We run palletizing lines under contract in plants that bag mineral powder and feed. We own the machines and pay for every repair. We need a palletizing robot arm with its gripper, on its own stand.

1. Volume is 400 a year, at a works cost of about €45,000 each without the control cabinet. The maker is a machine builder with machining and welding shops. It won't pay for permanent metal moulds and can't grind gear teeth.
2. It handles one sack or carton at a time: up to 115 kg, 600 to 700 mm wide, up to 400 mm long, 170 to 220 mm high.
3. It picks from our roller conveyors, coming in along the rollers. They lie at 94 mm pitch with 30 mm free between them. Nothing else stands within 40 mm of their tops.
4. Reach is 3.15 m from the turning axis to the middle of the tool face, all the way round.
5. It stacks from 150 to 1,800 mm above the floor, with load centres 1.7 to 2.6 m from the turning axis. The load stays level and can be turned.
6. The tool face follows ISO 9409-1, 160 mm circle, eleven M12. It carries 250 kg including the tool, because we own other tools.
7. It places six 115 kg loads a minute.
8. If power or air fails, the load stays held and the arm stays put. A fitter must be able to lower the arm without the drives.
9. Abrasive dust is everywhere. The plant gives 400 V and air at 6 bar.
10. All floor fixings lie within a 1.25 m square. No lift during installation may exceed 2.5 t.
11. One fitter with a hoist changes any motor in two hours on site.

The designer's answer:

**Taking a sack off rollers and leaving it on a stack**

I start at the load, because the gripper's mass sets the arm. Suction cups lose their seal on dusty woven sacks. Two side jaws would have to squeeze a slack 115 kg sack hard enough to lift it. The gaps between the rollers offer a third way: support from below. Six round tines at the conveyor's 94 mm pitch, each 16 mm thick, leave 7 mm on each side in a 30 mm gap.

The fork slides 500 mm under a fixed stripper plate, so the load ends up beneath the tool's turning axis. To set the load down, the fork draws back behind the stripper. A bore 40 cylinder pushes it back with 750 N, against about 0.3 × 115 × 9.81 = 340 N of friction.

An open fork doesn't hold a load in a fast turn. At full reach and 95°/s, 115 kg pulls outward with 115 × 1.66² × 3.13 = 990 N. A guided cylinder of bore 63 therefore presses a padded plate on top with 1,870 N. With assumed friction of 0.3 on steel and 0.6 on rubber, the load slides at 0.3 × 3,000 + 0.6 × 1,870 = 2,020 N. If the air fails, a check valve at the valve terminal's inlet and a 0.5 l tank keep the grip.

Clamp and load bend each tine with about 143 N m, which is 360 MPa in a 16 mm round. Mild steel would yield, so the tines are of stainless 420, bent and then hardened. They hang on spring pins, since a weld would soften them. Two linked side rails centre the load before it is clamped.

The frame is two 40 × 80 aluminium profiles with aluminium plates across them. I estimate 88 kg, so tool and load come to about 203 kg, inside the 250 kg.

**Arms, shoulder and stand**

A gantry would have to span conveyor and pallets. A six-axis arm would carry two more motors and reducers only to keep a sack level. I choose four driven axes and let rods do the levelling. The lower arm is 1,280 mm, the upper 1,350 mm. The controller keeps the elbow at 160° or less, so shoulder to wrist is 2,590 mm at most. With offsets of 300 mm at the waist and 260 mm at the wrist, that gives 3,150 mm.

The highest and farthest stacking point settles the stand. The tines' undersides hang 458 mm below the tool face, and I allow 100 mm of lift. With the arm bolted to the floor, the wrist would have to be 2.72 m from the shoulder, which is out of reach. On a 600 mm pedestal it is 2.37 m.

A drive at the elbow would put 87 kg of motor and reducer at the end of the lower arm and load axis 2 with another 1,090 N m. I put both drives in the shoulder, facing each other. The left one turns the lower arm. The right one turns a 500 mm crank, whose rod moves the upper arm.

Each drive is a 28 N m servo on a cycloidal reducer of ratio 192 rated 4,900 N m: 28 × 192 × 0.85 = 4,570 N m. On axis 3, 250 kg takes 250 × 9.81 × 1.35 = 3,310 N m. With the arm's own weight I estimate 4,100 N m.

The rod pays for this layout. At full reach it stands 70° from square to the crank and carries 4,100 / (0.5 × cos 70°) = 24 kN, or 56 kN at peak torque. Its 40 mm pins are therefore held in forks on both sides, at about 200 MPa.

Axis 2 has to lift everything beyond it, roughly 7,900 N m by my estimate with the lower arm level. A reducer for that would cost more and add mass at the waist. A gas cylinder is compact but leaks, and the operator pays for that. Two nested steel springs in a can pull the elbow toward a pin 304 mm above the shoulder. At the 85° end of travel they give 14.4 kN × 0.304 m = 4,380 N m. The drive's worst place is near 60°, where the load takes about 6,800 N m and the springs give 9.3 kN × 0.283 m = 2,630 N m. That leaves about 4,200 N m for the drive.

**Level tool, unbroken cables**

Two levelling rods and a link at the elbow form parallelograms with 450 mm arms, so the wrist stays level without a motor. The rods turn on sealed spherical bearings, and elbow and wrist on taper rollers behind lip seals, because of the dust.

The waist has to turn ±180° with cables through it. A motor on the axis would block them. I use a hollow reducer, with the motor beside it driving through a 21 : 127 gear pair. The total ratio is 24 × 127 / 21 = 145. The wheel sees only 7,800 / 24 = 325 N m at peak, so tempered 42CrMo4 with hobbed teeth will do and no grinding is needed: the flanks take 690 MPa at peak and bear 750. The stop pin swings 15° before it holds, which gives the axis its whole turn.

With 250 kg at full reach I estimate 4,000 kg m² about the waist. Peak torque then gives about 2 rad/s², or 1.2 s to 130°/s.

Axis 4 turns ±300° with 480 N m. Gripper and load have about 30 kg m², so 300°/s takes about 0.33 s. Hoses would soon wear in that turn, so air and signals pass a bought rotary joint.

Motor cables run unbroken from the base's power socket through the waist, in rubber-lined clamps, to plugs on each motor. Every motor has a spring brake. A board in the left cheek has four guarded buttons, and each releases one brake.

**Making it 400 times a year**

Frame, arms, crank and base need hollow sections, bosses and bearing seats in one piece. Welding them would mean many plates, stress relief and the same machining afterwards. Permanent moulds are ruled out. I use sand-cast ductile iron, with draft, cored rooms and mostly 4 mm of stock on machined faces. The wrist housing hangs at the end of the arm, so it is cast in aluminium A356. The pedestal is welded from S235 box tube and plate, and its four pads are faced in one plane after welding. Pivot pins and stub shafts are turned and ground from 42CrMo4.

The waist is joined on the bench and bolted to the pedestal. Lower arm and crank go down between the cheeks as one, and the reducers are pushed in from outside. Covers and motors follow, then the upper arm, drive rod, wrist, levelling rods and balancer. Gripper, harness and boards come last. The three large motors are alike, so one spare serves all three.

**What holds and what doesn't**

- Cost: not costed. Sand castings, hobbed gears and like drives on axes 2 and 3 serve it. Castings, bought parts and hours must be priced against the €45,000.
- Load sizes: met. The retracted pad clears a 220 mm load by 14 mm, less the few millimetres by which the tines run below the rollers' tops, and its stroke reaches down to 134 mm above the tines. The rails close to 549 mm and open to 799 mm. A 400 mm load overhangs the tines' tips by 64 mm, so slack sacks are to be tested.
- Conveyor: met, 7 mm on each side of a tine. Its 16 mm and 12 mm of sag take 28 of the free 40 mm in depth.
- Reach and full turn: met, 3,150 mm and ±180°.
- Stacking range: met. The farthest point needs 2.37 m of the 2.59 m. The nearest, lowest one turns axis 3 to 84° of its 120°.
- Tool face: circle and threads met at the turning disc. A locating pin pressed in there would stand out 32 mm and keep your other tools off, so it is pressed into the gripper's adapter and leaves with it. The rotary joint under the disc passes only five of the eleven screws and ends in a spigot where the standard has a bore. For your other tools, the joint must come off, and its air and signals with it. Whether they need these is still to be asked of you. 250 kg at full reach rests on estimated masses and is to be tested. Axis 2 keeps only about 8% in hand and axis 3 10%, so the parts must be weighed and both moments worked out again before release.
- Six loads a minute: not shown, and to be tested. Fork, rails and clamp take about 3 s of the 10 s. At 115 kg the waist is held to 95°/s unless the stripper is turned outward, and above 180 kg on the tool face the controller slows the arm. With the gripper such a load makes 203 kg, so it is slowed too. The full cycle at that speed, and the motors' heat, must be worked out first.
- Power or air failure: brakes and check valve are there for it; to be tested. Brakes 2 and 3 must hold 4,200 / 192 = 22 N m; their torque isn't specified yet, nor the clamp's holding time worked out. The release buttons need 24 V from the cabinet, and on mains alone a power failure would leave them dead and the arm up. A 24 V battery of 7 Ah in the cabinet therefore feeds them. All four brakes together draw 2.2 A, so it lasts about two hours.
- Dust: to be tested. The cable loops at shoulder and elbow and the fork's guide rods have no cover. They need sleeves and bellows, which aren't in the model yet.
- Fixings: met, the feet span 1,120 of 1,250 mm. Lifts: met, about 2.2 of 2.5 t in all.
- Repairs: not shown. The tines bend to 360 MPa 360 times an hour; their fatigue life, and that of springs and bearings, is to be calculated.
- Motor change: to be tested. Four screws and three plugs free 28.5 kg, but the brake leaves with the motor, and a makeshift prop can slip and drop the arm on the fitter. A 28 mm pin of 42CrMo4 therefore goes through the cheek into the lug behind a damper, and locks axis 2 at 15° or axis 3 at 37°. It sits 248 mm from the axis, so the 4,200 N m that the drive holds load it with 17 kN. Over 40 mm that bends it with 680 N m, or about 320 MPa. One pin serves both axes, as one motor comes off at a time, and it is kept screwed to the right cheek. If a motor is dead, the hoist must bring the arm to its pin with the brake released, which takes some of the two hours. On axes 2 and 3 the oil must be drained too, since its level lies 74 mm above the motor's axis.

Two limits come with the fork. It draws back into about 580 mm of free space behind the load, so far rows are laid first. The rails must swing up before a load goes down beside a neighbour, and then the clamp alone holds it. Do your stacking patterns allow both? That is open. The tines sag by an estimated 12 mm, which the clamp's stroke allows for.

design.py (build123d, millimetres) builds the pieces and their assembly, and ends with product, the parts list, where each made piece names the folder of its shop programs. Its other words: bodies: what moves as one, the first standing still; joins: how the copies of a body hold; joints: a tree, each at 0 in the pose drawn; loops: pins that close a linkage; couples: gears, screws, belts and cables; springs: their two ends; order: each copy with the way it comes from, and how far; show: about six seconds of the product at work; stands: false if it is held, hung or bolted down; mounted: what a wall, door or bench holds; yearly: how many are made in a year; spec: the ratings, loads, sizes and flows of such a product; drives: what moves each axis; tools: tool points with their payload; harnesses: wires and cables with their ends, holds and runs, cut to length. Part 1 of 6:

FILE: design.py
"""Four-axis palletizing robot, reach 3.15 m, on a pedestal, with a fork-and-clamp gripper.

Pieces are drawn with X forward, Y to the robot's left and Z up. A size named _W is a distance from the robot's middle plane.
An outline is a list of circles (x, y, radius) that a belt runs round, anticlockwise; a negative radius is a hollow.
"""
import math
from collections import defaultdict, namedtuple
from contextlib import contextmanager
from functools import cache
from itertools import groupby

from build123d import *


X, Y, Z = Vector(1, 0, 0), Vector(0, 1, 0), Vector(0, 0, 1)


def polar(radius, angle):
    return radius * math.cos(math.radians(angle)), radius * math.sin(math.radians(angle))


def ring(radius, count, start=0):
    return [polar(radius, start + 360 * k / count) for k in range(count)]


def oblong(x0, x1, y0, y1, r=0):
    return [(x0 + r, y0 + r, r), (x1 - r, y0 + r, r), (x1 - r, y1 - r, r), (x0 + r, y1 - r, r)]


def both_sides(half):
    """An outline that is symmetric about its first axis."""
    return [*half, *[(x, -y, r) for x, y, r in half[::-1] if y]]


# ---------------------------------------------------------------- axes and links
PEDESTAL_H = 600
SHOULDER_X, SHOULDER_Z = 300, 800
LOWER_ARM, UPPER_ARM, CRANK = 1280, 1350, 500
WRIST_X, WRIST_Z = 260, -247
LEVEL_ARM, LEVEL_REAR_ANGLE, LEVEL_FRONT_ANGLE = 450, 158, 40
LEVEL_REAR, LEVEL_FRONT = polar(LEVEL_ARM, LEVEL_REAR_ANGLE), polar(LEVEL_ARM, LEVEL_FRONT_ANGLE)
LOWER_ROD_W, UPPER_ROD_W, BALANCER_W = 378, 160, 300
BALANCER_PIN = (25, 304)  # from axis 2
A1, A2, A3 = -3, 29, 39
RANGE_1, RANGE_2, RANGE_3, RANGE_4 = (-180, 180), (-42, 85), (-20, 120), (-300, 300)

# ---------------------------------------------------------------- shop sizes
STOCK = 4  # on cast faces that are machined
LEAD_IN = 0.8
PRESS, SLIP, EASY = 0.05, 0.06, 0.16  # on a shaft's diameter
TIGHT = 0.035  # off the seat of an outer ring, N7
PITCH = {3: 0.5, 4: 0.7, 5: 0.8, 6: 1, 8: 1.25, 10: 1.5, 12: 1.75, 16: 2, 20: 2.5, 24: 3}
FINE = {10: 1, 12: 1.25, 16: 1.5}
CLEAR = {3: 3.4, 4: 4.5, 5: 5.5, 6: 6.6, 8: 9, 10: 11, 12: 13.5, 16: 17.5, 20: 22, 24: 26}
HEAD = {3: 5.5, 4: 7, 5: 8.5, 6: 10, 8: 13, 10: 16, 12: 18, 16: 24, 20: 30}
POINT = 140  # of the carbide drills
CORD, GROOVE = 3, (2.3, 4)  # of the O-rings; depth and width

# ---------------------------------------------------------------- reducers and motors
Reducer = namedtuple("Reducer", "body flange case_z flange_z screw screw_r screws carrier length pilot bore crank_r gear_r bolt bolt_r bolt_angles ratio")
WAIST_GEAR = Reducer(380, 440, (13, 120), (90, 118), 12, 205, 16, 320, 125, 160, 126, 122, 80, 16, 140, (-20, 0, 20), 24)
ARM_GEAR = Reducer(320, 370, (15, 96), (50, 78), 12, 173, 12, 260, 100, 160, 42, 85, 24, 16, 105, (-15, 0, 15), 192)
WRIST_GEAR = Reducer(156, 196, (5, 62), (10, 33), 8, 88, 8, 120, 64, 48, 22, 38, 13, 12, 38, (-20, 20), 81)
HUB_SEALS = (178, 243)  # O-rings under a carrier, inside and outside its through bolts; the waist has only the first
SPUR = 14  # face width of a reducer's first stage
PILOT_DEPTH = 6  # of the seat for a carrier's spigot
SUMP = 6  # an upright reducer's oil runs through its lower bearing into a gallery over the seal, and is drained from there
Motor = namedtuple("Motor", "side corner length flange screw screw_r spigot seal shaft shaft_l key box notch")
BIG_MOTOR = Motor(180, 44, 252, 20, 12, 107.5, 130, 143, 28, 45, 8, 0, 0)
SMALL_MOTOR = Motor(130, 38, 175, 12, 8, 72.5, 110, 122, 16, 35, 5, 16, 36)  # its pry notches lie off the middle, clear of the O-ring
MODULE, PINION_TEETH, WHEEL_TEETH, BACKLASH = 3, 21, 127, 0.06
WHEEL_Z, WHEEL_WIDTH, WHEEL_WEB, WHEEL_BORE, WHEEL_SCREWS = 384, 29.5, 14, 150, ring(86, 8)
MOTOR_1_ANGLE, MOTOR_1_Z = 127, 446
MOTOR_1 = polar(MODULE * (PINION_TEETH + WHEEL_TEETH) / 2, MOTOR_1_ANGLE)

# ---------------------------------------------------------------- bearings (bore, outside, width)
EYE_BEARING, ELBOW_BEARING, WRIST_BEARING, CRANK_BEARING = (40, 80, 28), (60, 95, 23), (40, 68, 19), (120, 165, 22)
Circlip = namedtuple("Circlip", "bore t groove width inside lug")  # DIN 472
EYE_CLIP, BUSH_CLIP = Circlip(80, 2.5, 83.5, 2.65, 70, 8), Circlip(40, 1.75, 42.5, 1.85, 35, 6)
PIN_DEPTH = 38
SHIM = 0.5  # under a stub's flange, picked at assembly to preload the taper bearings
ELBOW_CAP, WRIST_CAP = (85, 10), (60, 6)  # they shut the greased taper bearings off from the hollow arm
PIN_STAND = 28  # from a pin's boss to the middle of its eye
THRUST_PLAY = 0.25  # between an eye and its thrust washer: a rod can roll 0.3 degrees on its spherical bearings

# ---------------------------------------------------------------- base
BASE_BOLTS = [polar(400, 45 + 90 * k + side * 7.5) for k in range(4) for side in (-1, 1)]
PAD_R, PAD_PITCH = polar(400, 7.5)
BASE_FEET = [[(*BASE_BOLTS[k], 25), (*BASE_BOLTS[k + 1], 25)] for k in range(0, 8, 2)]
BASE_UNDER, BASE_SEAT, BASE_CEILING, BASE_TOP = 10, 95, 168, 215
PLINTH = both_sides([(-290, 0, 700), (328, 215, 60), (228, 325, 60), (-330, 345, 40)])
DOME = [(0, 90), (358, 90), (355, 102), (232, 136), (226, 142), (224, 175, 5), (187, 178, 6), (185, BASE_TOP + STOCK), (0, BASE_TOP + STOCK)]
BASE_ROOM = [(0, 60), (340, 60), (338, 86, 10), (209, 122, 20), (206, 158, 12), (162, BASE_CEILING - 3, 30), (56, BASE_CEILING - 3, 16), (56, BASE_TOP + STOCK), (0, BASE_TOP + STOCK)]
BOX_X, BOX_W, BOX_TOP, BOX_RIM, BOX_RIM_W, BOX_TAIL = (-640, -344), 390, 215, 200, 358, -728
BOX_WINDOW, BOX_MOUTH = (-235, 235, 50, 160), oblong(BOX_X[0] + 22, BOX_X[1] - 29, -345, 345, 30)
BOX_SCREWS = [(x, y) for x in (-629, -362) for y in (-330, -110, 110, 330)]
PANEL_SCREWS = [(y, z) for y in (-250, 0, 250) for z in (38, 172)]
TUBE_D, TUBE_BORE, TUBE_Z, TUBE_SEAT = 120, 108, (184, 440), BASE_TOP - PILOT_DEPTH
WAIST_DOWEL_ANGLE = 20
WAIST_DOWEL, BASE_DOWELS = polar(140, WAIST_DOWEL_ANGLE), ring(PAD_R, 2, 45)
MARK_1_Z = (160, 255)  # on the robot's right
DRAIN_ANGLE, DRAIN_R, DRAIN_Z, DRAIN_MOUTH_R, OIL_WAY = 140, 71.5, 197, 186.5, 12  # axis 1's oil leaves through its reducer's carrier and the base's neck
BOX_RIB, BOX_RIB_W, BOX_RIB_T, BOX_EYE = [(-352, 90), (-292, 90), (-352, 172)], 190, 18, (-380, 172)  # a lifting eye screws into each side of the box
DOME_HOLES = [Vector(*polar(270, angle), 122) for angle in (-105, -15)]

# ---------------------------------------------------------------- waist housing and frame
SKIRT_Z, SKIRT_R, SKIRT_SEAT, FRAME_UNDER, FRAME_FLOOR = (225, 285), 298, 336, 380, 434
SKIRT_SCREW_R, SKIRT_COUNT, SKIRT_START, SKIRT_HOLES_Z = 280, 24, 14.5, 328
SKIRT_SCREWS = ring(SKIRT_SCREW_R, SKIRT_COUNT, SKIRT_START)
SKIRT_DOWEL_ANGLE = SKIRT_START + 7.5
SKIRT_DOWELS = ring(SKIRT_SCREW_R + 2, 2, SKIRT_DOWEL_ANGLE)
# A spigot or a round dowel locates, and a diamond pin only clocks: its two lands lie across the line between them.
DIAMOND_SHANK, DIAMOND_COLLAR, DIAMOND_SINK, DIAMOND_LAND = 11, (16, 2), (17, 2.2), 2  # it is pressed down to its collar, which the mating piece shuts in
SKIRT_SEAL_R = 265
WAIST_FILLER, WAIST_DRAIN = (-130, -120), (-240, 0)  # this drain empties the trough round the reducer
OIL_LEVEL_ANGLE, OIL_LEVEL_R, OIL_LEVEL_Z = SKIRT_START + 172.5, 312.5, 402  # the oil stands halfway up the wheel's teeth
DECK = both_sides([(150, 230, 60), (0, 0, 312), (-212, 252, 55), (0, 0, 313)])
CHEEK_W, GEARBOX_W, GEARBOX_D, GEARBOX_BORE = (215, 306), 310, 438, 376
RIGHT_CHEEK = [(0, 0, 273), (*LEVEL_REAR, 74), (-440, -150, -150), (-250, -370, 40), (110, -372, 44)]  # about axis 2
LEFT_CHEEK = [(0, 0, 250), (-240, -380, 30), (110, -372, 44)]
CHEEK_ROOM_W, CHEEK_WALL = (229, 273), 17
CHEEK_WINDOW = [(-290, 60, 20), (-230, 185, 20), (*LEVEL_REAR, 20)]
STOP_ANGLES, STOP_W, STOP_IN = (-25, -65), 156, 202
DAMPER_R, DAMPER_W, DAMPER, DAMPER_PLATE = 235, 176, (60, 45, 50), 5  # a block that is struck end on: radial, across, high
DAMPER_SCREWS, OVERRUN = [(-18, 0), (18, 0)], 1  # degrees from the end of the range to the stop
DAMPER_LUG, LUG_W, LUG_DRAFT = [(140, 0), (270, 0, 4), (270, 44, 16), (100, 100)], 199, 1.5  # radial, and back from the damper's seat
# Axis 1's stop pin hangs in a socket of the waist housing. It swings aside before it stops on the base's lug, so the axis has its whole turn.
STOP_PIN_ANGLE, STOP_PIN_R, STOP_PIN_Z, STOP_PIN_D, STOP_PIN_ENDS = SKIRT_START + 82.5, 321, 355, 42, (-211, 20)
STOP_PIN_SWING, STOP_AXLE, STOP_SOCKET_R, STOP_LUG_TOP = 15, (16, 80), 361, 178
COVER_SCREWS = ring(204, 20, 9)
CABLE_SLOT, CABLE_HOLE = (275, 520), (372, 512)
BOARD_BAY, BOARD_COVER = (78, 312, 452, 552), (60, 330, 434, 570)
ENTRY_WINDOW, ENTRY_PLATE, ENTRY_SCREWS = (112, 296, 494, 542), (90, 316, 484, 552), [(100, 518), (304, 518)]
GROMMETS = [(131, 523), (208, 513), (243, 513), (278, 513)]  # each before a plug
BOARD_SCREWS = [(x, z) for x in (69, 195, 321) for z in (443, 561)]
MOTOR_W = 348
OIL_PLUGS = [polar(157, angle) for angle in (90, 270, -28)]  # drain, filler, level
LIFT_PAD, LIFT_PAD_W, LIFT_HOLES = oblong(-120, 120, 387, 423, 12), 314, [(-96, 405), (96, 405)]  # for the fork-lift blocks
CHEEK_PAD, CHEEK_PAD_W, CHEEK_BOSSES = (42, 610), 309, [polar(238, angle) for angle in (-50, -130)]
# While motor 2 or 3 is off, a pin through its cheek holds the lug behind a damper. In work the pin is kept on a boss of the right cheek.
LOCK_AT, LOCK_HOLE, LOCK_PIN, LOCK_POSES = polar(247.6, -141.4), 29, 28, (15, 37)  # from the shoulder; the poses are those of axes 2 and 3

# ---------------------------------------------------------------- lower arm, crank, drive rod
HUB_W, EAR_W, EAR_R, FORK_FLOOR = 200, (114, 172), 84, 1130
ARM_ROWS = [(-40, -42, 160, 115), (60, -40, 212, 115), (220, -38, 227, 115), (500, -30, 215, 115), (750, -30, 187, 115), (880, -42, 167, 117),
            (980, -52, 148, 140), (1080, -60, 124, 163), (1180, -66, 98, 164), (LOWER_ARM, -70, 70, 164)]  # height, rear, front, half width
ARM_ROOM_ROWS = [(40, -24, 190, 99), (220, -22, 211, 99), (500, -14, 199, 99), (750, -14, 171, 99), (880, -26, 146, 101), (980, -36, 113, 110), (1150, -46, 58, 112)]
STUB_D, STUB_FLANGE, STUB_SCREW_R = 70, (120, 14), 48
STUB_SCREWS = ring(STUB_SCREW_R, 6, 30)
CRANK_W, FORK_W = 130, (36, 70)
CRANK_WEB = [(0, 0, 190), (-330, -35, 55)]
CRANK_HEAD = [(-CRANK, 0, 64), (-380, -55, 42), (-285, -55, 40), (-285, -5, 35)]
CRANK_WINDOW = [(-385, -56, 20), (-282, -58, 18), (-282, -18, 18)]
ROD_EYE_R, ROD_EYE_W = 56, 28

# ---------------------------------------------------------------- upper arm, elbow link, wrist
UPPER_W, UPPER_WALL, ELBOW_HUB_W, NOSE_W = 80, 10, 106, 76
ELBOW_CORE, WRIST_CORE, ELBOW_MOUTH_W, NOSE_MOUTH_W = 79, 54, 58, 40
NOSE_MOUTH, EDGE_GUARD = oblong(1262, 1460, -NOSE_MOUTH_W, NOSE_MOUTH_W, 20), (3, 8, 20, 1322)  # the guard's thickness, lip, depth and front end
UPPER_SIDE = [(-CRANK, 0, 62), (-260, -175, -200), (-120, -15, -40), (0, 0, 76), (130, -8, -50), (400, -217, -300), (UPPER_ARM, 0, 60), (-110, 170, 162), (-470, 280, -175)]
UPPER_ROOM = [(-385, 74, 20), (-230, 66, 24), (400, -217, -312), (1244, 16, 50), (-110, 170, 150), (-470, 280, -187)]
UPPER_SLOTS = [[(-50, 243, 32), (160, 217, 32)], [(432, 172, 38), (630, 142, 38)]]
UPPER_GUSSET = [(0, 0, 72), (270, 92, 14), (262, 120, 14), (-90, 150, 20)]
LINK_SIDE = [(0, 0, 56), (*LEVEL_FRONT, 44), (*LEVEL_REAR, 44)]
LINK_HUB_W, LINK_HUB_R, LINK_BENDS, LINK_REAR_W, LINK_FRONT_W, LINK_NOSE_W = (200, 328), 63, (-170, 130), (306, 344), (196, 234), 240
LINK_SEATS_W = (234, 278)
LINK_PANELS = [[(-325, 150, 10), (-205, 82, 10), (-205, 205, 10)], [(165, 130, 10), (280, 255, 10), (165, 262, 10)]]
LINK_WINDOW = oblong(-62, 12, 162, 202, 10)
WRIST_W, WRIST_EAR_W, EAR_PLUG_W, EAR_PLUG_Z = (88, 128), (84, 136), 108, 55
WRIST_LEVER = [(0, 0, 56), (175, -130, 26), (296, -130, 26), (*LEVEL_FRONT, 52), (98, 22, -26)]
WRIST_SIDE = [(0, 0, 56), (175, -130, 26), (296, -130, 26), (285, -114, 26), (205, -50, -38), (105, -42, 42)]
WRIST_RING_D, WRIST_RING_Z, DISC_D, DISC_H = 216, (-182, -108), 200, 32
WRIST_STUB_D, WRIST_STUB_W, WRIST_FLANGE, WRIST_SCREW_R, WRIST_PLUG_Z = 50, 114, (78, 6), 32.5, -143
WRIST_STUB_SCREWS = ring(WRIST_SCREW_R, 8, 22.5)
STAY_ANGLE, HOSE_ARM_ANGLE, STAY_R, HOSE_ARM_SCREWS = 50, 215, 130, (118, 140)
(TOOL_DOWEL, *FLANGE_HOLES), TOOL_BORE = ring(80, 12), 100  # ISO 9409-1-160-11-M12
TOOL_SCREWS = [(x, y) for x, y in FLANGE_HOLES if abs(x) > TOOL_BORE / 2]  # the five that lie clear of the clamp cylinder

# ---------------------------------------------------------------- rods and balancer
EYE_D, EYE_W, EYE_NECK, EYE_SPIGOT, EYE_COLLAR = 100, 23, (44, 85), (31.7, 110), (48, 54)
ROD_TUBE, ROD_VENT = (42, 5), 130
BALANCER_TUBE, BALANCER_Z, BALANCER_HEAD, GLAND_Z = (203, 5.8), (-740, -74), -62, (-750, -726)  # a honed tube; from the upper eye
BALANCER_SCREW_Z, BALANCER_SCREW_COUNT = -88, 8
PISTON_TUBE, PISTON_TUBE_Z, PISTON_Z, PISTON_T = (84.8, 5.9), (77, 808), 818, 26  # from the lower eye
WELD_LAND, WELD_GROOVE = 1, 5  # each plug is bevelled to a groove for its butt weld; tube and welds are then ground as one, so that the gland slides over them
GLAND_BUSH, WIPER, PISTON_RIM_Z = (85, 90, 20), (95, 7), (850, 871)
# The springs pull with 3.1 kN when the arm is upright, and with 14.4 kN, or 4400 Nm about axis 2, at full reach; that leaves its drive 4200 Nm at most.
# They are of chrome-silicon wire, shot-peened and preset, with closed and ground ends.
Spring = namedtuple("Spring", "wire d coils free step")
SPRINGS = {"Outer spring": Spring(19, 186, 11.5, 675, 0), "Inner spring": Spring(14, 134, 16, 680, 4)}
# A greased sleeve between the springs guides both. What stands beyond it is under 4 coil diameters long when free, too short to buckle.
SLEEVE_BORE, SLEEVE_D, SLEEVE_L, SLEEVE_FLANGE, SPRING_SPIGOT = 137, 146, 265, (180, 4), 4
BALANCER_SPAN = Vector(LOWER_ARM * math.sin(math.radians(A2)) - BALANCER_PIN[0], 0, LOWER_ARM * math.cos(math.radians(A2)) - BALANCER_PIN[1])
SPRING_FITTED = PISTON_RIM_Z[0] - BALANCER_SPAN.length - GLAND_Z[1]

# ---------------------------------------------------------------- pedestal
PEDESTAL, POST, RAIL_H, TUBE_WALL, TUBE_CORNER = 900, 200, 150, 8, 12
PAD, TOP_T, LOWER_RAIL_Z = (120, 190, 35), 12, -470
FOOT, FOOT_T, ANCHOR_PITCH, GUSSET = 420, 20, 320, (100, 220)
POST_AT, POST_H, RAIL_L = (PEDESTAL - POST) / 2, PEDESTAL_H - PAD[2] - TOP_T - FOOT_T, PEDESTAL - 2 * POST

# ---------------------------------------------------------------- covers, brackets, boards
COVER_T, PANEL_T, GASKET_T, GASKET_SET = 2, 4, 3, 2
POWER_SOCKET, BUS_SOCKET, USER_SOCKET, AIR_SOCKET = (-25, 85), (-50, 135), (10, 135), (70, 100)  # on the connector plate
POWER_SCREWS, SOCKET_SCREWS = [(x, y) for x in (-51.5, 51.5) for y in (-16, 16)], ring(20, 4, 45)  # size 16 B; M23
BRACKET_T, BRACKET_WIDTH, BRACKET_PITCH, BRACKET_FOOT, BRACKET_H = 6, 30, 40, (-30, 44), 78
CLIP_Z, CLIP_WALL, CLIP_TAB = 26, 3.5, 2  # rubber-lined clamps, DIN 3016, as wide as their brackets
WAIST_BUNDLE, ARM_BUNDLE, WRIST_BUNDLE = 32, 18, 14  # the clamps' bores
EARTH_SCREW, PANEL_EARTH, EARTH_WASHER_T = Vector(-560, -150, 22), (150, 110), 0.8
BASE_BRACKET = Plane((-455, -26, 24), X.rotate(Axis.Z, 5), Z)
FRAME_BRACKETS = [Plane((115, -22, FRAME_FLOOR), X, Z), Plane((275, -70, FRAME_FLOOR), -X, Z), Plane((200, -172, FRAME_FLOOR), X.rotate(Axis.Z, -70), Z)]
LOWER_BRACKETS = [Plane((70, -99, 300), -Z, Y), Plane((70, -99, 720), -Z, Y)]
UPPER_BRACKETS = [Plane((x, UPPER_WALL - UPPER_W, z), X.rotate(Axis.Y, turn), Y) for x, z, turn in ((358, 175, 9), (1120, 33, 189))]
WRIST_BRACKET = Plane((112, WRIST_W[0], -46), -X, -Y)
BOX_BRACKET, BOX_BRACKET_T = [(290, 112, 8), (476, 112, 12), (476, 30, 8), (572, 30, 8), (572, 208, 8), (316, 196, 8)], 8
BOX_BRACKET_SCREWS = [(335, 135), (345, 175)]
WRIST_BOX, WRIST_BOX_SCREWS = (482, 570, 36, 204, 72), [(500, 55), (552, 55), (500, 185), (552, 185)]
TIE_MOUNT_H, TIE_STEM, LEVER_TIES = 7, 8.2, [Vector(x, -WRIST_W[1], z) for x, z in ((309, -52), (345, 168))]
BOARD_T, STANDOFF = 1.6, 12
BOARDS = {"Measurement board": ((243, 502), (124, 84)), "Brake board": ((131, 502), (92, 84))}  # middle on the cover, size
BUTTONS = [(x, -26) for x in (-27, -9, 9, 27)]  # on the brake board
GUARD, GUARD_T, GUARD_WELL, GUARD_SCREWS = oblong(-50, 50, -12.5, 12.5), 8, 15.5, ring(43, 2)  # each button lies 4 deep in a well of its own
GUARD_AT = (BOARDS["Brake board"][0][0], BOARDS["Brake board"][0][1] + BUTTONS[0][1])
BATTERY_AT, BATTERY_RIVETS = (0, -9), [(12.3, -17.6), (25.8, 4.7), (39.3, -17.6)]  # the holder of a 9 V block on the measurement board
BUS_PINS = ["+24V", "GND", "BUS_A", "BUS_B", "PE"]  # PE: the cables' screens
THERMISTORS = ["HOT", "HOT1", "HOT2", "HOT3", "GND"]  # the four are in series
RESOLVER_PINS = [net for k in range(1, 5) for net in (f"EXC{k}", "GND", f"SIN{k}", "REF", f"COS{k}", "REF", *THERMISTORS[k - 1:k + 1], "PE")]
BRAKE_PINS = ["LIFT", "RELEASE", *[f"BRAKE{k}" for k in range(1, 5)], *["0V"] * 6]

# ---------------------------------------------------------------- gripper, from the middle of the tool flange
# The tines run out under the stripper plate, between the conveyor's rollers, and carry the load before it, under axis 4. It takes sacks and cartons to 420 long, 560 to 750 wide and 160 to 230 high.
# The linked side rails centre it while it still lies on the rollers, with 140 N or more where 60 N moves it. Then the clamp plate presses it on the tines.
# Clamped, 115 kg takes 2020 N to slide off the tines, and pulls with 990 N at full reach and the 95 degrees a second that the controller allows it.
# For faster swings, axis 4 turns the stripper plate outward, and the load leans on that.
# To set it down, clamp and rails open and the fork draws right back behind the stripper.
SWIVEL_H, ADAPTER_T, ADAPTER_X, ADAPTER_SCREWS = 22, 25, 125, (-100, -45, 75)
BEAM_X, BEAM_W, BEAM_Z, BEAM = (-790, 690), 150, -55, (40, 80)
BEAM_IN, BEAM_OUT, BEAM_TOP, BEAM_UNDER = BEAM_W - BEAM[0] / 2, BEAM_W + BEAM[0] / 2, BEAM_Z + BEAM[1] / 2, BEAM_Z - BEAM[1] / 2
SLOTS_Z, SLOT = (BEAM_Z + 20, BEAM_Z - 20), [(4.1, 0), (4.1, 4), (9, 4), (9, 8), (4.4, 12.6)]  # slot 8: half width, depth
PLATE_T, BEARER_X, BRACES_X = 15, (-52, -32), (-400, -320)
GUIDE_D, GUIDE_W, GUIDE_Z, GUIDE_SINK, GUIDE_BUSH = 25, 55, -131, 3, (40, 58)
CARRIAGE, CARRIAGES_X, CARRIAGE_SCREWS = (66, 240, 56), (-762, -628), (GUIDE_Z - 13, GUIDE_Z + 13)  # two blocks, tied by the fork's hangers
FORK_X, FORK_NOSE = CARRIAGES_X[0], CARRIAGES_X[1] + CARRIAGE[0]
FORK_STROKE, FORK_CYLINDER, CYLINDER_SCREWS = 500, (-107, GUIDE_Z), [(a, b) for a in (-19, 19) for b in (-19, 19)]  # ISO 15552, bore 40
# At full stroke the pad is 134 over the tines: they sag 12 under the lowest load, which may give 14 more.
CLAMP_BORE, CLAMP_STROKE, CLAMP_BODY, CLAMP_YOKE, CLAMP_RODS_W = 63, 100, (78, 158, 145), (6, 14), 61  # guided cylinder: its block; gap and thickness of its yoke
CLAMP_AT = Vector(BEARER_X[1] + CLAMP_BODY[0] / 2, 0, -174)  # the block's lower face; its head stands in a pocket of the adapter, which takes the load's drag
CLAMP_SCREWS, CLAMP_SINK, YOKE_SCREWS = [(y, z) for y in (-40, 40) for z in (-106, -154)], 14, [(x, y) for x in (-20, 20) for y in (-40, 40)]
CLAMP_PLATE, CLAMP_PLATE_T, CLAMP_PAD_T = oblong(-150, 150, -110, 110, 20), 8, 6
TINE_D, TINE_COUNT, TINE_PITCH, TINE_X, TINE_Z, TINE_BEND = 16, 6, 94, (-790, -385), (-450, -246), 32
TINES = [(k - (TINE_COUNT - 1) / 2) * TINE_PITCH for k in range(TINE_COUNT)]
TINE_PIN, TINE_PLAY = 6, 0.25
CROSSBAR, CROSSBARS_Z, SIDE_PLATE_T = (30, 20, 500), (-258, -380), 10
STRIPPER_X, STRIPPER_W, STRIPPER_Z, STRIPPER_T, STRIPPER_LIP, STRIPPER_SCREWS = -221, 215, (-385, -235), 4, 26, (-290, -240)
PAYLOAD, LOAD_AT, CLAMP_FORCE = 115, (STRIPPER_X + 200, 0, -345), 1870  # kg; its centre; N at 6 bar
SWING_W, SWING_Z, SWING_D, SWING_BUSH, SWING_ANGLE = 200, -145, 20, (24, 30), 45
HANGERS_X, HANGER_L, HANGER_WALL = (-525, 110, 668), 40, 14
SWING_X = (HANGERS_X[0] - HANGER_L / 2 - 0.5, HANGERS_X[-1] + HANGER_L / 2 + 0.5)
RAIL_D, RAIL_AT = 20, polar(226, 22 - SWING_ANGLE)  # of aluminium: throttled to 150 mm/s, a rail brings 0.8 J to its cylinder's cushion
# A link from a lever over the left shaft to one under the right makes the rails close alike. It is cranked to pass under the fork's cylinder
RAIL_LINK_X, RAIL_LINK_LEAN, RAIL_LINK_KNEE, RAIL_LINK_R, LINK_SHOULDER = 185, 10, (152, -27), 10, 12
SWING_CYLINDER_X, SWING_OFFSET = 15, 30  # ISO 21287, bore 32
TRUNNION, TRUNNION_SPAN, TRUNNION_BUSH, TRUNNION_BLOCK_T, LEVER_BUSH = (12, 12), 50, (14, 12), 20, (12, 10)
DUCT_X, DUCT, DUCT_SCREWS = (-775, -195), (30, 25, 2), (-700, -270)
TANK_X, TANK_D = (190, 490), 50
VALVE_BOX_W, VALVE_BOX_TOP, VALVE_BOX_END, VALVE_COVER_T = 180, 30, 782, 1.5
VALVE_SCREWS, VALVE_COVER_SCREWS, REGULATOR_SCREWS = [(y, z) for y in (-115, 115) for z in (-83, 12)], (-55, 10), (-85, -25)
VALVE_TOP_SCREWS = (110, 155)
OPEN_SWITCH, SHUT_SWITCH = (-97, GUIDE_Z), (104, GUIDE_Z)  # at the ends of the fork's stroke


# ================================================================ sketches and features
def tangents(circles):
    """For each circle of an outline, where the belt arrives and where it leaves."""
    spans = []
    for (x0, y0, r0), (x1, y1, r1) in zip(circles, [*circles[1:], circles[0]]):
        out = math.atan2(y1 - y0, x1 - x0) - math.acos((r0 - r1) / math.hypot(x1 - x0, y1 - y0))
        normal = Vector(math.cos(out), math.sin(out))
        spans.append((Vector(x0, y0) + normal * r0, Vector(x1, y1) + normal * r1))
    return [(spans[k - 1][1], spans[k][0]) for k in range(len(circles))]


def sketch(circles, plane=Plane.XY):
    touches, edges = tangents(circles), []
    for k, (arrive, leave) in enumerate(touches):
        edges.append(Edge.make_line(touches[k - 1][1], arrive))
        if circles[k][2]:
            edges.append(Edge.make_tangent_arc(arrive, arrive - touches[k - 1][1], leave))
    return plane * Face(Wire(edges))


def corners(points):
    """The outline of a polygon whose corners are (x, y) or (x, y, fillet)."""
    spots = [Vector(p[0], p[1]) for p in points]
    if sum(a.cross(b).Z for a, b in zip(spots, [*spots[1:], spots[0]])) < 0:
        return corners(points[::-1])
    circles = []
    for k, spot in enumerate(spots):
        r = points[k][2] if len(points[k]) > 2 else 0
        back, on = (spots[k - 1] - spot).normalized(), (spots[(k + 1) % len(spots)] - spot).normalized()
        middle = spot + (back + on) * (r / abs(on.cross(back).Z)) if r else spot
        circles.append((middle.X, middle.Y, math.copysign(r, on.cross(back).Z)))
    return circles


def grown(circles, by):
    return [(x, y, r + by) for x, y, r in circles]


def level(z):
    return Plane.XY.offset(z)


def side(y, x=0, z=0):
    """The plane of a side view: sketch x is forward and sketch y is up."""
    return Plane((x, y, z), X, -Y)


def front(x):
    """The plane of a front view: sketch x is to the left and sketch y is up."""
    return Plane.YZ.offset(x)


def facing(at, way):
    """A plane that looks along way."""
    across = Y if abs(way.X) > 0.5 else X
    return Plane(at, across - way * across.dot(way), way)


def slab(circles, plane, run, draft=0, edge=0):
    """An outline drawn out along run, with draft, and with its far edge rounded."""
    with BuildPart() as part:
        face = sketch(circles, plane)
        extrude(face if face.normal_at().dot(run) > 0 else -face, run.length, taper=draft)
        if edge:
            fillet(part.faces().sort_by(Axis((0, 0, 0), run))[-1].edges(), edge)
    return part.part


def turned(profile, at=(0, 0, 0), way=Z):
    """A profile of (radius, height) or (radius, height, fillet), revolved."""
    with BuildPart() as part:
        revolve(sketch(corners(profile), Plane.XZ), Axis.Z)
    return facing(at, way) * part.part


def shaft_profile(steps, lead=LEAD_IN, bore=0):
    """Steps of (diameter, from, to), with a chamfer on each outside corner."""
    points = []
    for k, (d, z0, z1) in enumerate(steps):
        before, after = steps[k - 1][0] if k else 0, steps[k + 1][0] if k + 1 < len(steps) else 0
        points += [(d / 2 - lead, z0), (d / 2, z0 + lead)] if before < d - 2 * lead else [(d / 2, z0)]
        points += [(d / 2, z1 - lead), (d / 2 - lead, z1)] if after < d - 2 * lead else [(d / 2, z1)]
    z0, z1, r = steps[0][1], steps[-1][2], bore / 2
    return [*points, *([(r + lead, z1), (r, z1 - lead), (r, z0 + lead), (r + lead, z0)] if bore else [(0, z1), (0, z0)])]


def sleeve(bore, d, z0, z1, at=(0, 0, 0), way=Z):
    return turned([(bore / 2, z0), (d / 2, z0), (d / 2, z1), (bore / 2, z1)], at, way)


def block(x0, x1, y0, y1, z0, z1, r=0):
    return slab(oblong(x0, x1, y0, y1, r), level(z0), Z * (z1 - z0))


def lofted(rows, corner, crown, count=20):
    """A box section with round corners, crowned at the parting, lofted smoothly through rows of (height, rear, front, half width)."""
    rates = [[(v - u) / (b[0] - a[0]) for u, v in zip(a, b)] for a, b in zip(rows, rows[1:])]
    slopes = [rates[0], *([2 * p * q / (p + q) if p * q > 0 else 0 for p, q in zip(a, b)] for a, b in zip(rates, rates[1:])), rates[-1]]
    sections = []
    for i in range(count + 1):
        z = rows[0][0] + (rows[-1][0] - rows[0][0]) * i / count
        k = max(j for j in range(len(rows) - 1) if rows[j][0] <= z)
        h = rows[k + 1][0] - rows[k][0]
        t = (z - rows[k][0]) / h
        _, x0, x1, w = [(1 + 2 * t) * (1 - t) ** 2 * a + t * (1 - t) ** 2 * h * p + t * t * (3 - 2 * t) * b + t * t * (t - 1) * h * q
                        for a, b, p, q in zip(rows[k], rows[k + 1], slopes[k], slopes[k + 1])]
        sections.append(sketch(corners([(x1, 0), (x1 - crown, w, corner), (x0 + crown, w, corner), (x0, 0), (x0 + crown, -w, corner), (x1 - crown, -w, corner)]), level(z)))
    with BuildPart() as part:
        loft(sections)
    return part.part


# A machined feature. at: the middle of its mouth; way: the side that the tool comes from.
Cut = namedtuple("Cut", "kind at way d depth more pitch point", defaults=[0, POINT])


def hole(at, way, d, depth):
    return Cut("hole", Vector(at), way, d, depth, True)


def tapped(at, way, d, depth, through=False, fine=False):
    return Cut("tapped", Vector(at), way, d, depth, through, (FINE if fine else PITCH)[d])


def reamed(at, way, d, depth, through=False):
    return Cut("reamed", Vector(at), way, d, depth, through)


def zero_mark(at, way):
    """One of two holes that a gauge's pins enter when their axis stands at zero"""
    return reamed(at, way, 6, 8)._replace(point=118)


def seat(at, way, d, depth, cored=0):
    """A fitting bore with a lead-in; cored is the hole that is there before."""
    return Cut("seat", Vector(at), way, d, depth, cored)


def recess(at, way, d, depth, cored=0):
    return Cut("recess", Vector(at), way, d, depth, cored)


def faced(at, way, d, cored=0, stock=STOCK):
    """A round boss that stands free, cut down to at."""
    return Cut("faced", Vector(at) + way * stock, way, d, stock, cored)


def pocket(at, way, sizes, depth, tool):
    return Cut("pocket", Vector(at), way, tool, depth, sizes)


def groove(at, way, d, depth, width):
    """A ring groove in a face, about the diameter d."""
    return Cut("groove", Vector(at), way, d, depth, width)


def undercut(at, way, d, depth, bore):
    """A groove or back face that is cut through a bore."""
    return Cut("undercut", Vector(at), way, d, depth, bore)


def pilot_hole(cut):
    """Diameter and depth of the drilled hole under a tap or reamer."""
    if cut.kind == "tapped":
        return round(cut.d - cut.pitch + 0.01, 1), cut.depth + 3 * cut.pitch
    return cut.d - 0.2, cut.depth + (2 if cut.point == POINT else 0.1)


def removed(cut):
    r, z = cut.d / 2, -cut.depth
    if cut.kind == "pocket":
        w, h = cut.more
        return slab(oblong(-w / 2, w / 2, -h / 2, h / 2, r), facing(cut.at, cut.way), cut.way * z)
    if cut.kind == "groove":
        return sleeve(cut.d - cut.more, cut.d + cut.more, z, 0, cut.at, cut.way)
    mouth = [(0, 0), (r + LEAD_IN, 0), (r, -LEAD_IN)] if cut.kind == "seat" else [(0, 1), (r, 1)] if cut.kind == "faced" else [(0, 0), (r, 0)]
    floor = [(r, z), (0, z)]
    if cut.kind in ("tapped", "reamed") and not cut.more:
        d, depth = pilot_hole(cut)
        floor = [(r, z), (d / 2, z), (d / 2, -depth), (0, -depth - d / 2 / math.tan(math.radians(cut.point / 2)))]
    return turned(mouth + floor, cut.at, cut.way)


def machined(blank, cuts):
    with BuildPart() as part:
        add(blank)
        add([removed(cut) for cut in cuts], mode=Mode.SUBTRACT)
    return part.part


def boss(x, z, d, y0, y1, edge=0):
    """A round boss across the robot, d across at its end y1, with 2 degrees of draft."""
    run = abs(y1 - y0)
    return turned([(0, 0), (d / 2 + run * math.tan(math.radians(2)), 0), (d / 2, run, edge), (0, run)], (x, y0, z), Y * math.copysign(1, y1 - y0))


def carrier_bolts(gear):
    return [polar(gear.bolt_r, 60 + 120 * k + a) for k in range(3) for a in gear.bolt_angles]


def case_screws(gear):
    return ring(gear.screw_r, gear.screws, 180 / gear.screws)


def motor_screws(motor):
    return ring(motor.screw_r, 4, 45)


def motor_seat(at, motor):
    return [seat(at, Z, motor.spigot, 8, 90), groove(at, Z, motor.seal, *GROOVE), *[tapped(Vector(at) + spot, Z, motor.screw, 18 if motor is BIG_MOTOR else 16) for spot in motor_screws(motor)]]


def oil_port(at, way, depth):
    """An oil way behind a thread for a taper plug."""
    return [tapped(at, way, 16, 14, fine=True)._replace(point=118), hole(at, way, OIL_WAY - 1, depth)]


def bracket_holes(place):
    return [place.from_local_coords((0, s * BRACKET_PITCH / 2, 0)) for s in (1, -1)]


def bracket_cuts(place, wall, grip):
    """Sunk holes through a wall, for the screws of a cable bracket behind it."""
    out = -place.z_dir
    return [cut for at in bracket_holes(place) for cut in (recess(at + out * wall, out, 16, wall - grip), hole(at + out * grip, out, CLEAR[6], grip + 0.5))]


def plate(circles, thickness, holes=(), windows=(), plane=Plane.XY):
    """A flat piece with round holes (x, y, diameter) and windows."""
    with BuildPart() as part:
        with BuildSketch(plane):
            add(sketch(circles))
            for window in windows:
                add(sketch(window), mode=Mode.SUBTRACT)
            for x, y, d in holes:
                with Locations((x, y)):
                    Circle(d / 2, mode=Mode.SUBTRACT)
        extrude(amount=thickness)
    return part.part


def revolved(profile, cuts=()):
    with BuildPart() as part:
        revolve(sketch(corners(profile), Plane.XZ), Axis.Z)
        if cuts:
            add([removed(cut) for cut in cuts], mode=Mode.SUBTRACT)
    return part.part


def tube(d, wall, z0, z1, cuts=()):
    return revolved([(d / 2 - wall, z0), (d / 2, z0), (d / 2, z1), (d / 2 - wall, z1)], cuts)


# ================================================================ base
def base_room():
    with BuildPart() as room:
        add(slab(grown([(max(x, -292), y, r) for x, y, r in PLINTH], -16), level(BASE_UNDER), Z * 70, 3, 8))
        add(turned(BASE_ROOM))
        add([slab(foot, level(BASE_UNDER), Z * 90) for foot in BASE_FEET], mode=Mode.SUBTRACT)
        add(slab(oblong(-80, 80, 24, 112, 20), front(-380), X * 230))  # cable tunnel
    return room.part


def box_rib(y):
    """A gusset from the box's front wall down to the plinth."""
    (x0, z0), (x1, _), (_, z1) = BOX_RIB
    with BuildPart() as rib:
        add(slab(oblong(x0 - 5, x1 + 5, y - BOX_RIB_T / 2, y + BOX_RIB_T / 2), level(z0), Z * (z1 - z0), 2))
        add(slab(corners(BOX_RIB), side(y - BOX_RIB_T), Y * 2 * BOX_RIB_T), mode=Mode.INTERSECT)
    return rib.part


@cache
def base_casting():
    with BuildPart() as base:
        add(slab(oblong(BOX_TAIL - 8, BOX_X[1], -BOX_W, BOX_W, 24), level(BASE_UNDER), Z * (BOX_TOP - BASE_UNDER), 1.5, 6))
        add(slab(corners([(BOX_X[0] - 8, 0), (BOX_TAIL - 4, BOX_TOP + 4), (BOX_TAIL - 30, BOX_TOP + 4), (BOX_TAIL - 30, 0)]), side(-400), Y * 800), mode=Mode.SUBTRACT)
        add(block(BOX_TAIL - 40, BOX_X[0], -BOX_RIM_W, BOX_RIM_W, 0, 230, 8), mode=Mode.SUBTRACT)
        add(slab(oblong(BOX_TAIL - 40, -300, -BOX_RIM_W - 4, BOX_RIM_W + 4, 8), level(BOX_TOP + 1), Z * (BOX_RIM + 2 - BOX_TOP), 5), mode=Mode.SUBTRACT)
        add(slab(PLINTH, level(BASE_UNDER), Z * (BASE_SEAT + 3 - BASE_UNDER), 3, 12))
        add(turned(DOME))
        add(slab(oblong(180, 345, -50, 50, 14), level(90), Z * 47, 8, 6))
        add(slab(oblong(284, 354, -29, 29, 14), level(95).rotated((0, 0, STOP_PIN_ANGLE + 180)), Z * (STOP_LUG_TOP - 95), 7, 3))
        add(slab(oblong(-352, -170, -102, 102, 20), level(90), Z * 42, 8, 10))
        add([box_rib(s * BOX_RIB_W) for s in (1, -1)])
        add([slab(foot, level(BASE_UNDER), Z * -(BASE_UNDER + STOCK), 2) for foot in BASE_FEET])
        add(slab(BOX_MOUTH, level(BOX_TOP), Z * (24 - BOX_TOP), 1.5, 10), mode=Mode.SUBTRACT)
        add(slab(oblong(*BOX_WINDOW, 15), front(BOX_X[0] - 10), X * 45), mode=Mode.SUBTRACT)
        add(base_room(), mode=Mode.SUBTRACT)
    return base.part


DRAIN_WAY = X.rotate(Axis.Z, DRAIN_ANGLE)
BASE_DRAIN = DRAIN_WAY * DRAIN_MOUTH_R + Z * DRAIN_Z
BASE_CUTS = [
    *[faced((x, y, 0), -Z, 160) for x, y in ring(397, 4, 45)],
    *[reamed((x, y, 0), -Z, 20, 20) for x, y in BASE_DOWELS],
    *[recess((x, y, BASE_CEILING - 3), -Z, 28, 3) for x, y in carrier_bolts(WAIST_GEAR)],
    faced((0, 0, BASE_TOP), Z, 372, 112),
    seat((0, 0, BASE_TOP), Z, WAIST_GEAR.pilot, PILOT_DEPTH, 112), recess((*WAIST_DOWEL, BASE_TOP), Z, *DIAMOND_SINK), reamed((*WAIST_DOWEL, BASE_TOP), Z, 12, 20),
    seat((0, 0, TUBE_SEAT), Z, TUBE_D, TUBE_SEAT - TUBE_Z[0], 112),
    groove((0, 0, BASE_TOP), Z, HUB_SEALS[0], *GROOVE), hole(DRAIN_WAY * DRAIN_R + Z * TUBE_SEAT, Z, OIL_WAY, TUBE_SEAT - DRAIN_Z + 7),
    *[cut for at in DOME_HOLES for cut in (recess(at + Z * 7, Z, 16, 7), tapped(at, Z, 6, 8))],
    *[hole((x, y, BASE_TOP), Z, CLEAR[16], BASE_TOP - BASE_CEILING + 3) for x, y in carrier_bolts(WAIST_GEAR)],
    *[recess((x, y, BASE_SEAT + 3), Z, 50, 3) for x, y in BASE_BOLTS],
    *[recess((x, y, z), way, CLEAR[24], BASE_SEAT / 2 + 0.5) for z, way in ((0, -Z), (BASE_SEAT, Z)) for x, y in BASE_BOLTS],
    pocket((sum(BOX_X) / 2, 0, BOX_RIM + 3), Z, (330, 2 * BOX_RIM_W), 3, 20),
    *[tapped((x, y, BOX_RIM), Z, 6, 14) for x, y in BOX_SCREWS],
    recess(EARTH_SCREW + Z * 2, Z, 40, 2),  # a bare face for the earth wire's ring
    *[tapped(at, Z, 6, at.Z - BASE_UNDER, True) for at in (*bracket_holes(BASE_BRACKET), EARTH_SCREW)],
]
BASE_HOLES = [*[tapped((BOX_X[0], y, z), -X, 6, 14) for y, z in PANEL_SCREWS], zero_mark((0, -225.5, MARK_1_Z[0]), -Y),
              *oil_port(BASE_DRAIN, DRAIN_WAY, DRAIN_MOUTH_R - DRAIN_R - 2), *[tapped((BOX_EYE[0], s * (BOX_W - 3.5), BOX_EYE[1]), Y * s, 20, 26)._replace(point=118) for s in (1, -1)]]


def make_base():
    return machined(base_casting(), BASE_CUTS + BASE_HOLES)


# ================================================================ waist housing
def waist_room():
    top, step = FRAME_UNDER + STOCK, BASE_TOP + WAIST_GEAR.flange_z[0] + STOCK
    return turned([(0, SKIRT_Z[0]), (187, SKIRT_Z[0]), (187, step), (248, step, 10), (250, top), (0, top)])


STOP_SOCKET = corners([(280, -66), (STOP_SOCKET_R, -54, 20), (STOP_SOCKET_R, 54, 20), (280, 66)])
STOP_SOCKET_TOP = level(FRAME_UNDER - 2).rotated((0, 0, STOP_PIN_ANGLE))


def stop_slot():
    """The fan in which the stop pin swings."""
    r, drop = STOP_PIN_D / 2, STOP_PIN_Z - SKIRT_Z[1]
    flank = lambda down: (r + down * math.sin(math.radians(STOP_PIN_SWING))) / math.cos(math.radians(STOP_PIN_SWING))
    half = [(flank(drop), -drop), (flank(28), -28), (flank(24), FRAME_UNDER + STOCK - STOP_PIN_Z)]
    return Rot(0, 0, STOP_PIN_ANGLE) * Pos(0, 0, STOP_PIN_Z) * slab(corners(half + [(-y, z) for y, z in half[::-1]]), front(STOP_PIN_R - r - 1), X * (STOP_PIN_D + 2))


@cache
def waist_housing_casting():
    top = FRAME_UNDER + STOCK
    with BuildPart() as housing:
        add(turned([(0, SKIRT_Z[0]), (216, SKIRT_Z[0], 6), (224, SKIRT_Z[1], 8), (SKIRT_R - 3, SKIRT_Z[1], 5), (SKIRT_R, top), (0, top)]))
        bolt_pocket = slab([(0, 0, 19), (40, 0, 22)], level(SKIRT_Z[1] - 1), Z * (SKIRT_SEAT - SKIRT_Z[1] - 1), 3)
        with PolarLocations(SKIRT_SCREW_R, SKIRT_COUNT, SKIRT_START):
            add(bolt_pocket, mode=Mode.SUBTRACT)
        add(slab(STOP_SOCKET, STOP_SOCKET_TOP, Z * (SKIRT_Z[1] - STOP_SOCKET_TOP.origin.Z), 1.5))
        with PolarLocations(SKIRT_SCREW_R, 2, STOP_PIN_ANGLE - 7.5, 30):
            add(turned([(0, SKIRT_Z[1] - 1), (17.5, SKIRT_Z[1] - 1), (15, SKIRT_SEAT - 2), (0, SKIRT_SEAT - 2)]), mode=Mode.SUBTRACT)
        add([waist_room(), stop_slot()], mode=Mode.SUBTRACT)
    return housing.part

WAIST_STEP = BASE_TOP + WAIST_GEAR.flange_z[0]
WAIST_HOUSING_CUTS = [
    faced((0, 0, FRAME_UNDER), Z, 2 * SKIRT_R + 2, 500),
    recess((0, 0, WAIST_STEP + STOCK), Z, WAIST_GEAR.flange + 6, STOCK, 374),
    seat((0, 0, WAIST_STEP), Z, WAIST_GEAR.body, 20, 374),
    groove((0, 0, FRAME_UNDER), Z, 2 * SKIRT_SEAL_R, *GROOVE),
    recess((*MOTOR_1, FRAME_UNDER), Z, 62, 10, 40),  # room for the pinion's washer
    *[tapped((x, y, WAIST_STEP), Z, 12, 26) for x, y in case_screws(WAIST_GEAR)],
    *[hole((x, y, FRAME_UNDER), Z, CLEAR[16], FRAME_UNDER - SKIRT_SEAT + 2) for x, y in SKIRT_SCREWS],
    recess((*SKIRT_DOWELS[1], FRAME_UNDER), Z, *DIAMOND_SINK), *[reamed((x, y, FRAME_UNDER), Z, 12, 16) for x, y in SKIRT_DOWELS],
    recess((0, 0, SKIRT_Z[0]), -Z, WAIST_GEAR.body + 2, WAIST_STEP - 20 - SKIRT_Z[0], 374),
    *[recess((x, y, SKIRT_SEAT - 2), -Z, 28, 2, CLEAR[16]) for x, y in SKIRT_SCREWS],
    recess((*WAIST_DRAIN, SKIRT_Z[1] - 4), -Z, 28, 6), tapped((*WAIST_DRAIN, SKIRT_Z[1] + 2), -Z, 16, 32, True, fine=True),
]
STOP_AXLE_HOLE = reamed((*polar(STOP_SOCKET_R, STOP_PIN_ANGLE), STOP_PIN_Z), X.rotate(Axis.Z, STOP_PIN_ANGLE), STOP_AXLE[0], STOP_AXLE[1] + 2)._replace(point=118)

# The ribs between the skirt's pockets are tapped for blocks that narrow the range of axis 1.
SKIRT_RIBS = [X.rotate(Axis.Z, STOP_PIN_ANGLE + 360 * k / SKIRT_COUNT) for k in range(2, SKIRT_COUNT - 1)]
WAIST_HOUSING_HOLES = [STOP_AXLE_HOLE, zero_mark((0, -221, MARK_1_Z[1]), -Y), *[tapped(way * (SKIRT_R - 1.5) + Z * SKIRT_HOLES_Z, way, 12, 18)._replace(point=118) for way in SKIRT_RIBS]]


def make_waist_housing():
    return machined(waist_housing_casting(), WAIST_HOUSING_CUTS + WAIST_HOUSING_HOLES)


# ================================================================ frame
def shoulder(y, x=0, z=0):
    return Vector(SHOULDER_X + x, y, SHOULDER_Z + z)


FRAME_ROD_PIN, FRAME_BALANCER_PIN = shoulder(PIN_STAND - LOWER_ROD_W, *LEVEL_REAR), shoulder(BALANCER_W - PIN_STAND, *BALANCER_PIN)


def cheek_plane(y):
    return side(y, SHOULDER_X, SHOULDER_Z)


def gear_room():
    """The room of the waist's wheel and pinion"""
    return slab([(0, 0, 256), (*MOTOR_1, 35)], level(FRAME_UNDER - STOCK), Z * 42, 2, 4)


def cheek_room(outline, s):
    """The hollow of a cheek"""
    with BuildPart() as room:
        add(slab(grown(outline, -CHEEK_WALL), cheek_plane(s * CHEEK_ROOM_W[0]), Y * s * (CHEEK_ROOM_W[1] - CHEEK_ROOM_W[0]), 4))
        add([sleeve(0, GEARBOX_BORE + 30, 0, 400, shoulder(0), Y * s), block(-400, 600, -400, 400, 300, FRAME_FLOOR + 2)], mode=Mode.SUBTRACT)
        if s > 0:
            add(block(0, BOARD_BAY[1] + 12, 0, 400, 300, BOARD_BAY[3] + 12), mode=Mode.SUBTRACT)  # the walls of the boards' bay
    return room.part


def pin_core(at, way, depth):
    """The cored hole in a pivot pin's boss."""
    return turned([(0, STOCK + 1), (17, STOCK + 1), (15.5, 3 - depth), (0, 3 - depth)], at, way)


@cache
def frame_casting():
    inner, outer = CHEEK_W
    step = HUB_W + ARM_GEAR.flange_z[0] + STOCK
    stop = corners([(*polar(STOP_IN, STOP_ANGLES[0]), 4), (*polar(216, sum(STOP_ANGLES) / 2), 60), (*polar(STOP_IN, STOP_ANGLES[1]), 4), (*polar(275, STOP_ANGLES[1]), 20),
                    (105, -375, 8), (146, -375, 8), (*polar(256, STOP_ANGLES[0]), 8)])
    with BuildPart() as frame:
        add(slab(DECK, level(FRAME_UNDER + 2), Z * (FRAME_FLOOR - FRAME_UNDER - 2), 2, 10))
        add(turned([(0, FRAME_UNDER - STOCK), (SKIRT_R, FRAME_UNDER - STOCK), (SKIRT_R + 2, FRAME_FLOOR - 12), (0, FRAME_FLOOR - 12)]))
        add(slab(corners([(150, 386), (446, 386, 36), (462, FRAME_FLOOR, 8), (150, FRAME_FLOOR)]), side(-inner - 4), Y * (2 * inner + 8)))
        add(slab(oblong(MOTOR_1[0] - 96, MOTOR_1[0] + 96, MOTOR_1[1] - 96, MOTOR_1[1] + 96, 16), level(FRAME_FLOOR - 2), Z * (MOTOR_1_Z + STOCK + 2 - FRAME_FLOOR), 5))
        add(slab(RIGHT_CHEEK, cheek_plane(-inner), Y * (inner - outer), 5, 28))
        add(slab(LEFT_CHEEK, cheek_plane(inner), Y * (outer - inner), 3, 18))
        add([cheek_room(RIGHT_CHEEK, -1), cheek_room(LEFT_CHEEK, 1)], mode=Mode.SUBTRACT)
        add([slab(oblong(s * 251 - 20, s * 251 + 20, SHOULDER_Z + 32, SHOULDER_Z + 90, 12), front(SHOULDER_X + 212), X * 80) for s in (1, -1)], mode=Mode.SUBTRACT)  # for the lifting hooks
        add(slab(CHEEK_WINDOW, cheek_plane(-inner), Y * -20, 5), mode=Mode.SUBTRACT)
        add(boss(SHOULDER_X + LEVEL_REAR[0], SHOULDER_Z + LEVEL_REAR[1], 72, 10 - outer, PIN_STAND - LOWER_ROD_W - STOCK))
        add(slab([(*BALANCER_PIN, 48), (-75, 205, 20), (110, 190, 20)], cheek_plane(inner), Y * 40, 3, 8))
        add(boss(SHOULDER_X + BALANCER_PIN[0], SHOULDER_Z + BALANCER_PIN[1], 66, inner + 30, BALANCER_W - PIN_STAND + STOCK))
        add(slab(oblong(*BOARD_COVER, 10), side(outer - 6), Y * (GEARBOX_W + STOCK + 6 - outer), 3))
        add(slab(oblong(-22, 22, -25, 25, 8), side(30 - outer, *CHEEK_PAD), Y * (outer - 30 - CHEEK_PAD_W), 3))
        add([boss(SHOULDER_X + x, SHOULDER_Z + z, 30, 20 - outer, -CHEEK_PAD_W) for x, z in CHEEK_BOSSES])
        for s in (1, -1):
            add(slab(LIFT_PAD, side(s * (LIFT_PAD_W - 44)), Y * s * 44, 2))
            add(boss(SHOULDER_X, SHOULDER_Z, GEARBOX_D, s * (outer - 4), s * (GEARBOX_W + STOCK)))
            add(slab(stop, cheek_plane(s * (inner + 2)), Y * s * (STOP_W - inner - 2)))
            add(turned([(0, inner - 1), (157, inner - 1), (157, step), (184, step), (186, GEARBOX_W + STOCK), (0, GEARBOX_W + STOCK)], shoulder(0), Y * s), mode=Mode.SUBTRACT)
        add(slab([(CABLE_SLOT[0] - 28, CABLE_SLOT[1], 38), (CABLE_SLOT[0] + 28, CABLE_SLOT[1], 38)], side(-outer - 1), Y * 96, 2), mode=Mode.SUBTRACT)
        add(boss(*CABLE_HOLE, 50, outer + 1, inner - 2), mode=Mode.SUBTRACT)
        add([slab(oblong(*BOARD_BAY, 14), side(GEARBOX_W + STOCK), Y * (CHEEK_ROOM_W[0] - GEARBOX_W - STOCK), 1.5), slab(oblong(*ENTRY_WINDOW, 12), side(inner), Y * 20)], mode=Mode.SUBTRACT)
        add([gear_room(), pin_core(FRAME_ROD_PIN, -Y, PIN_DEPTH + 6), pin_core(FRAME_BALANCER_PIN, Y, PIN_DEPTH + 6)], mode=Mode.SUBTRACT)
        add(sleeve(0, 124, FRAME_UNDER, FRAME_FLOOR), mode=Mode.SUBTRACT)
        add(sleeve(0, 90, FRAME_UNDER + 36, MOTOR_1_Z + STOCK, (*MOTOR_1, 0)), mode=Mode.SUBTRACT)
    return frame.part
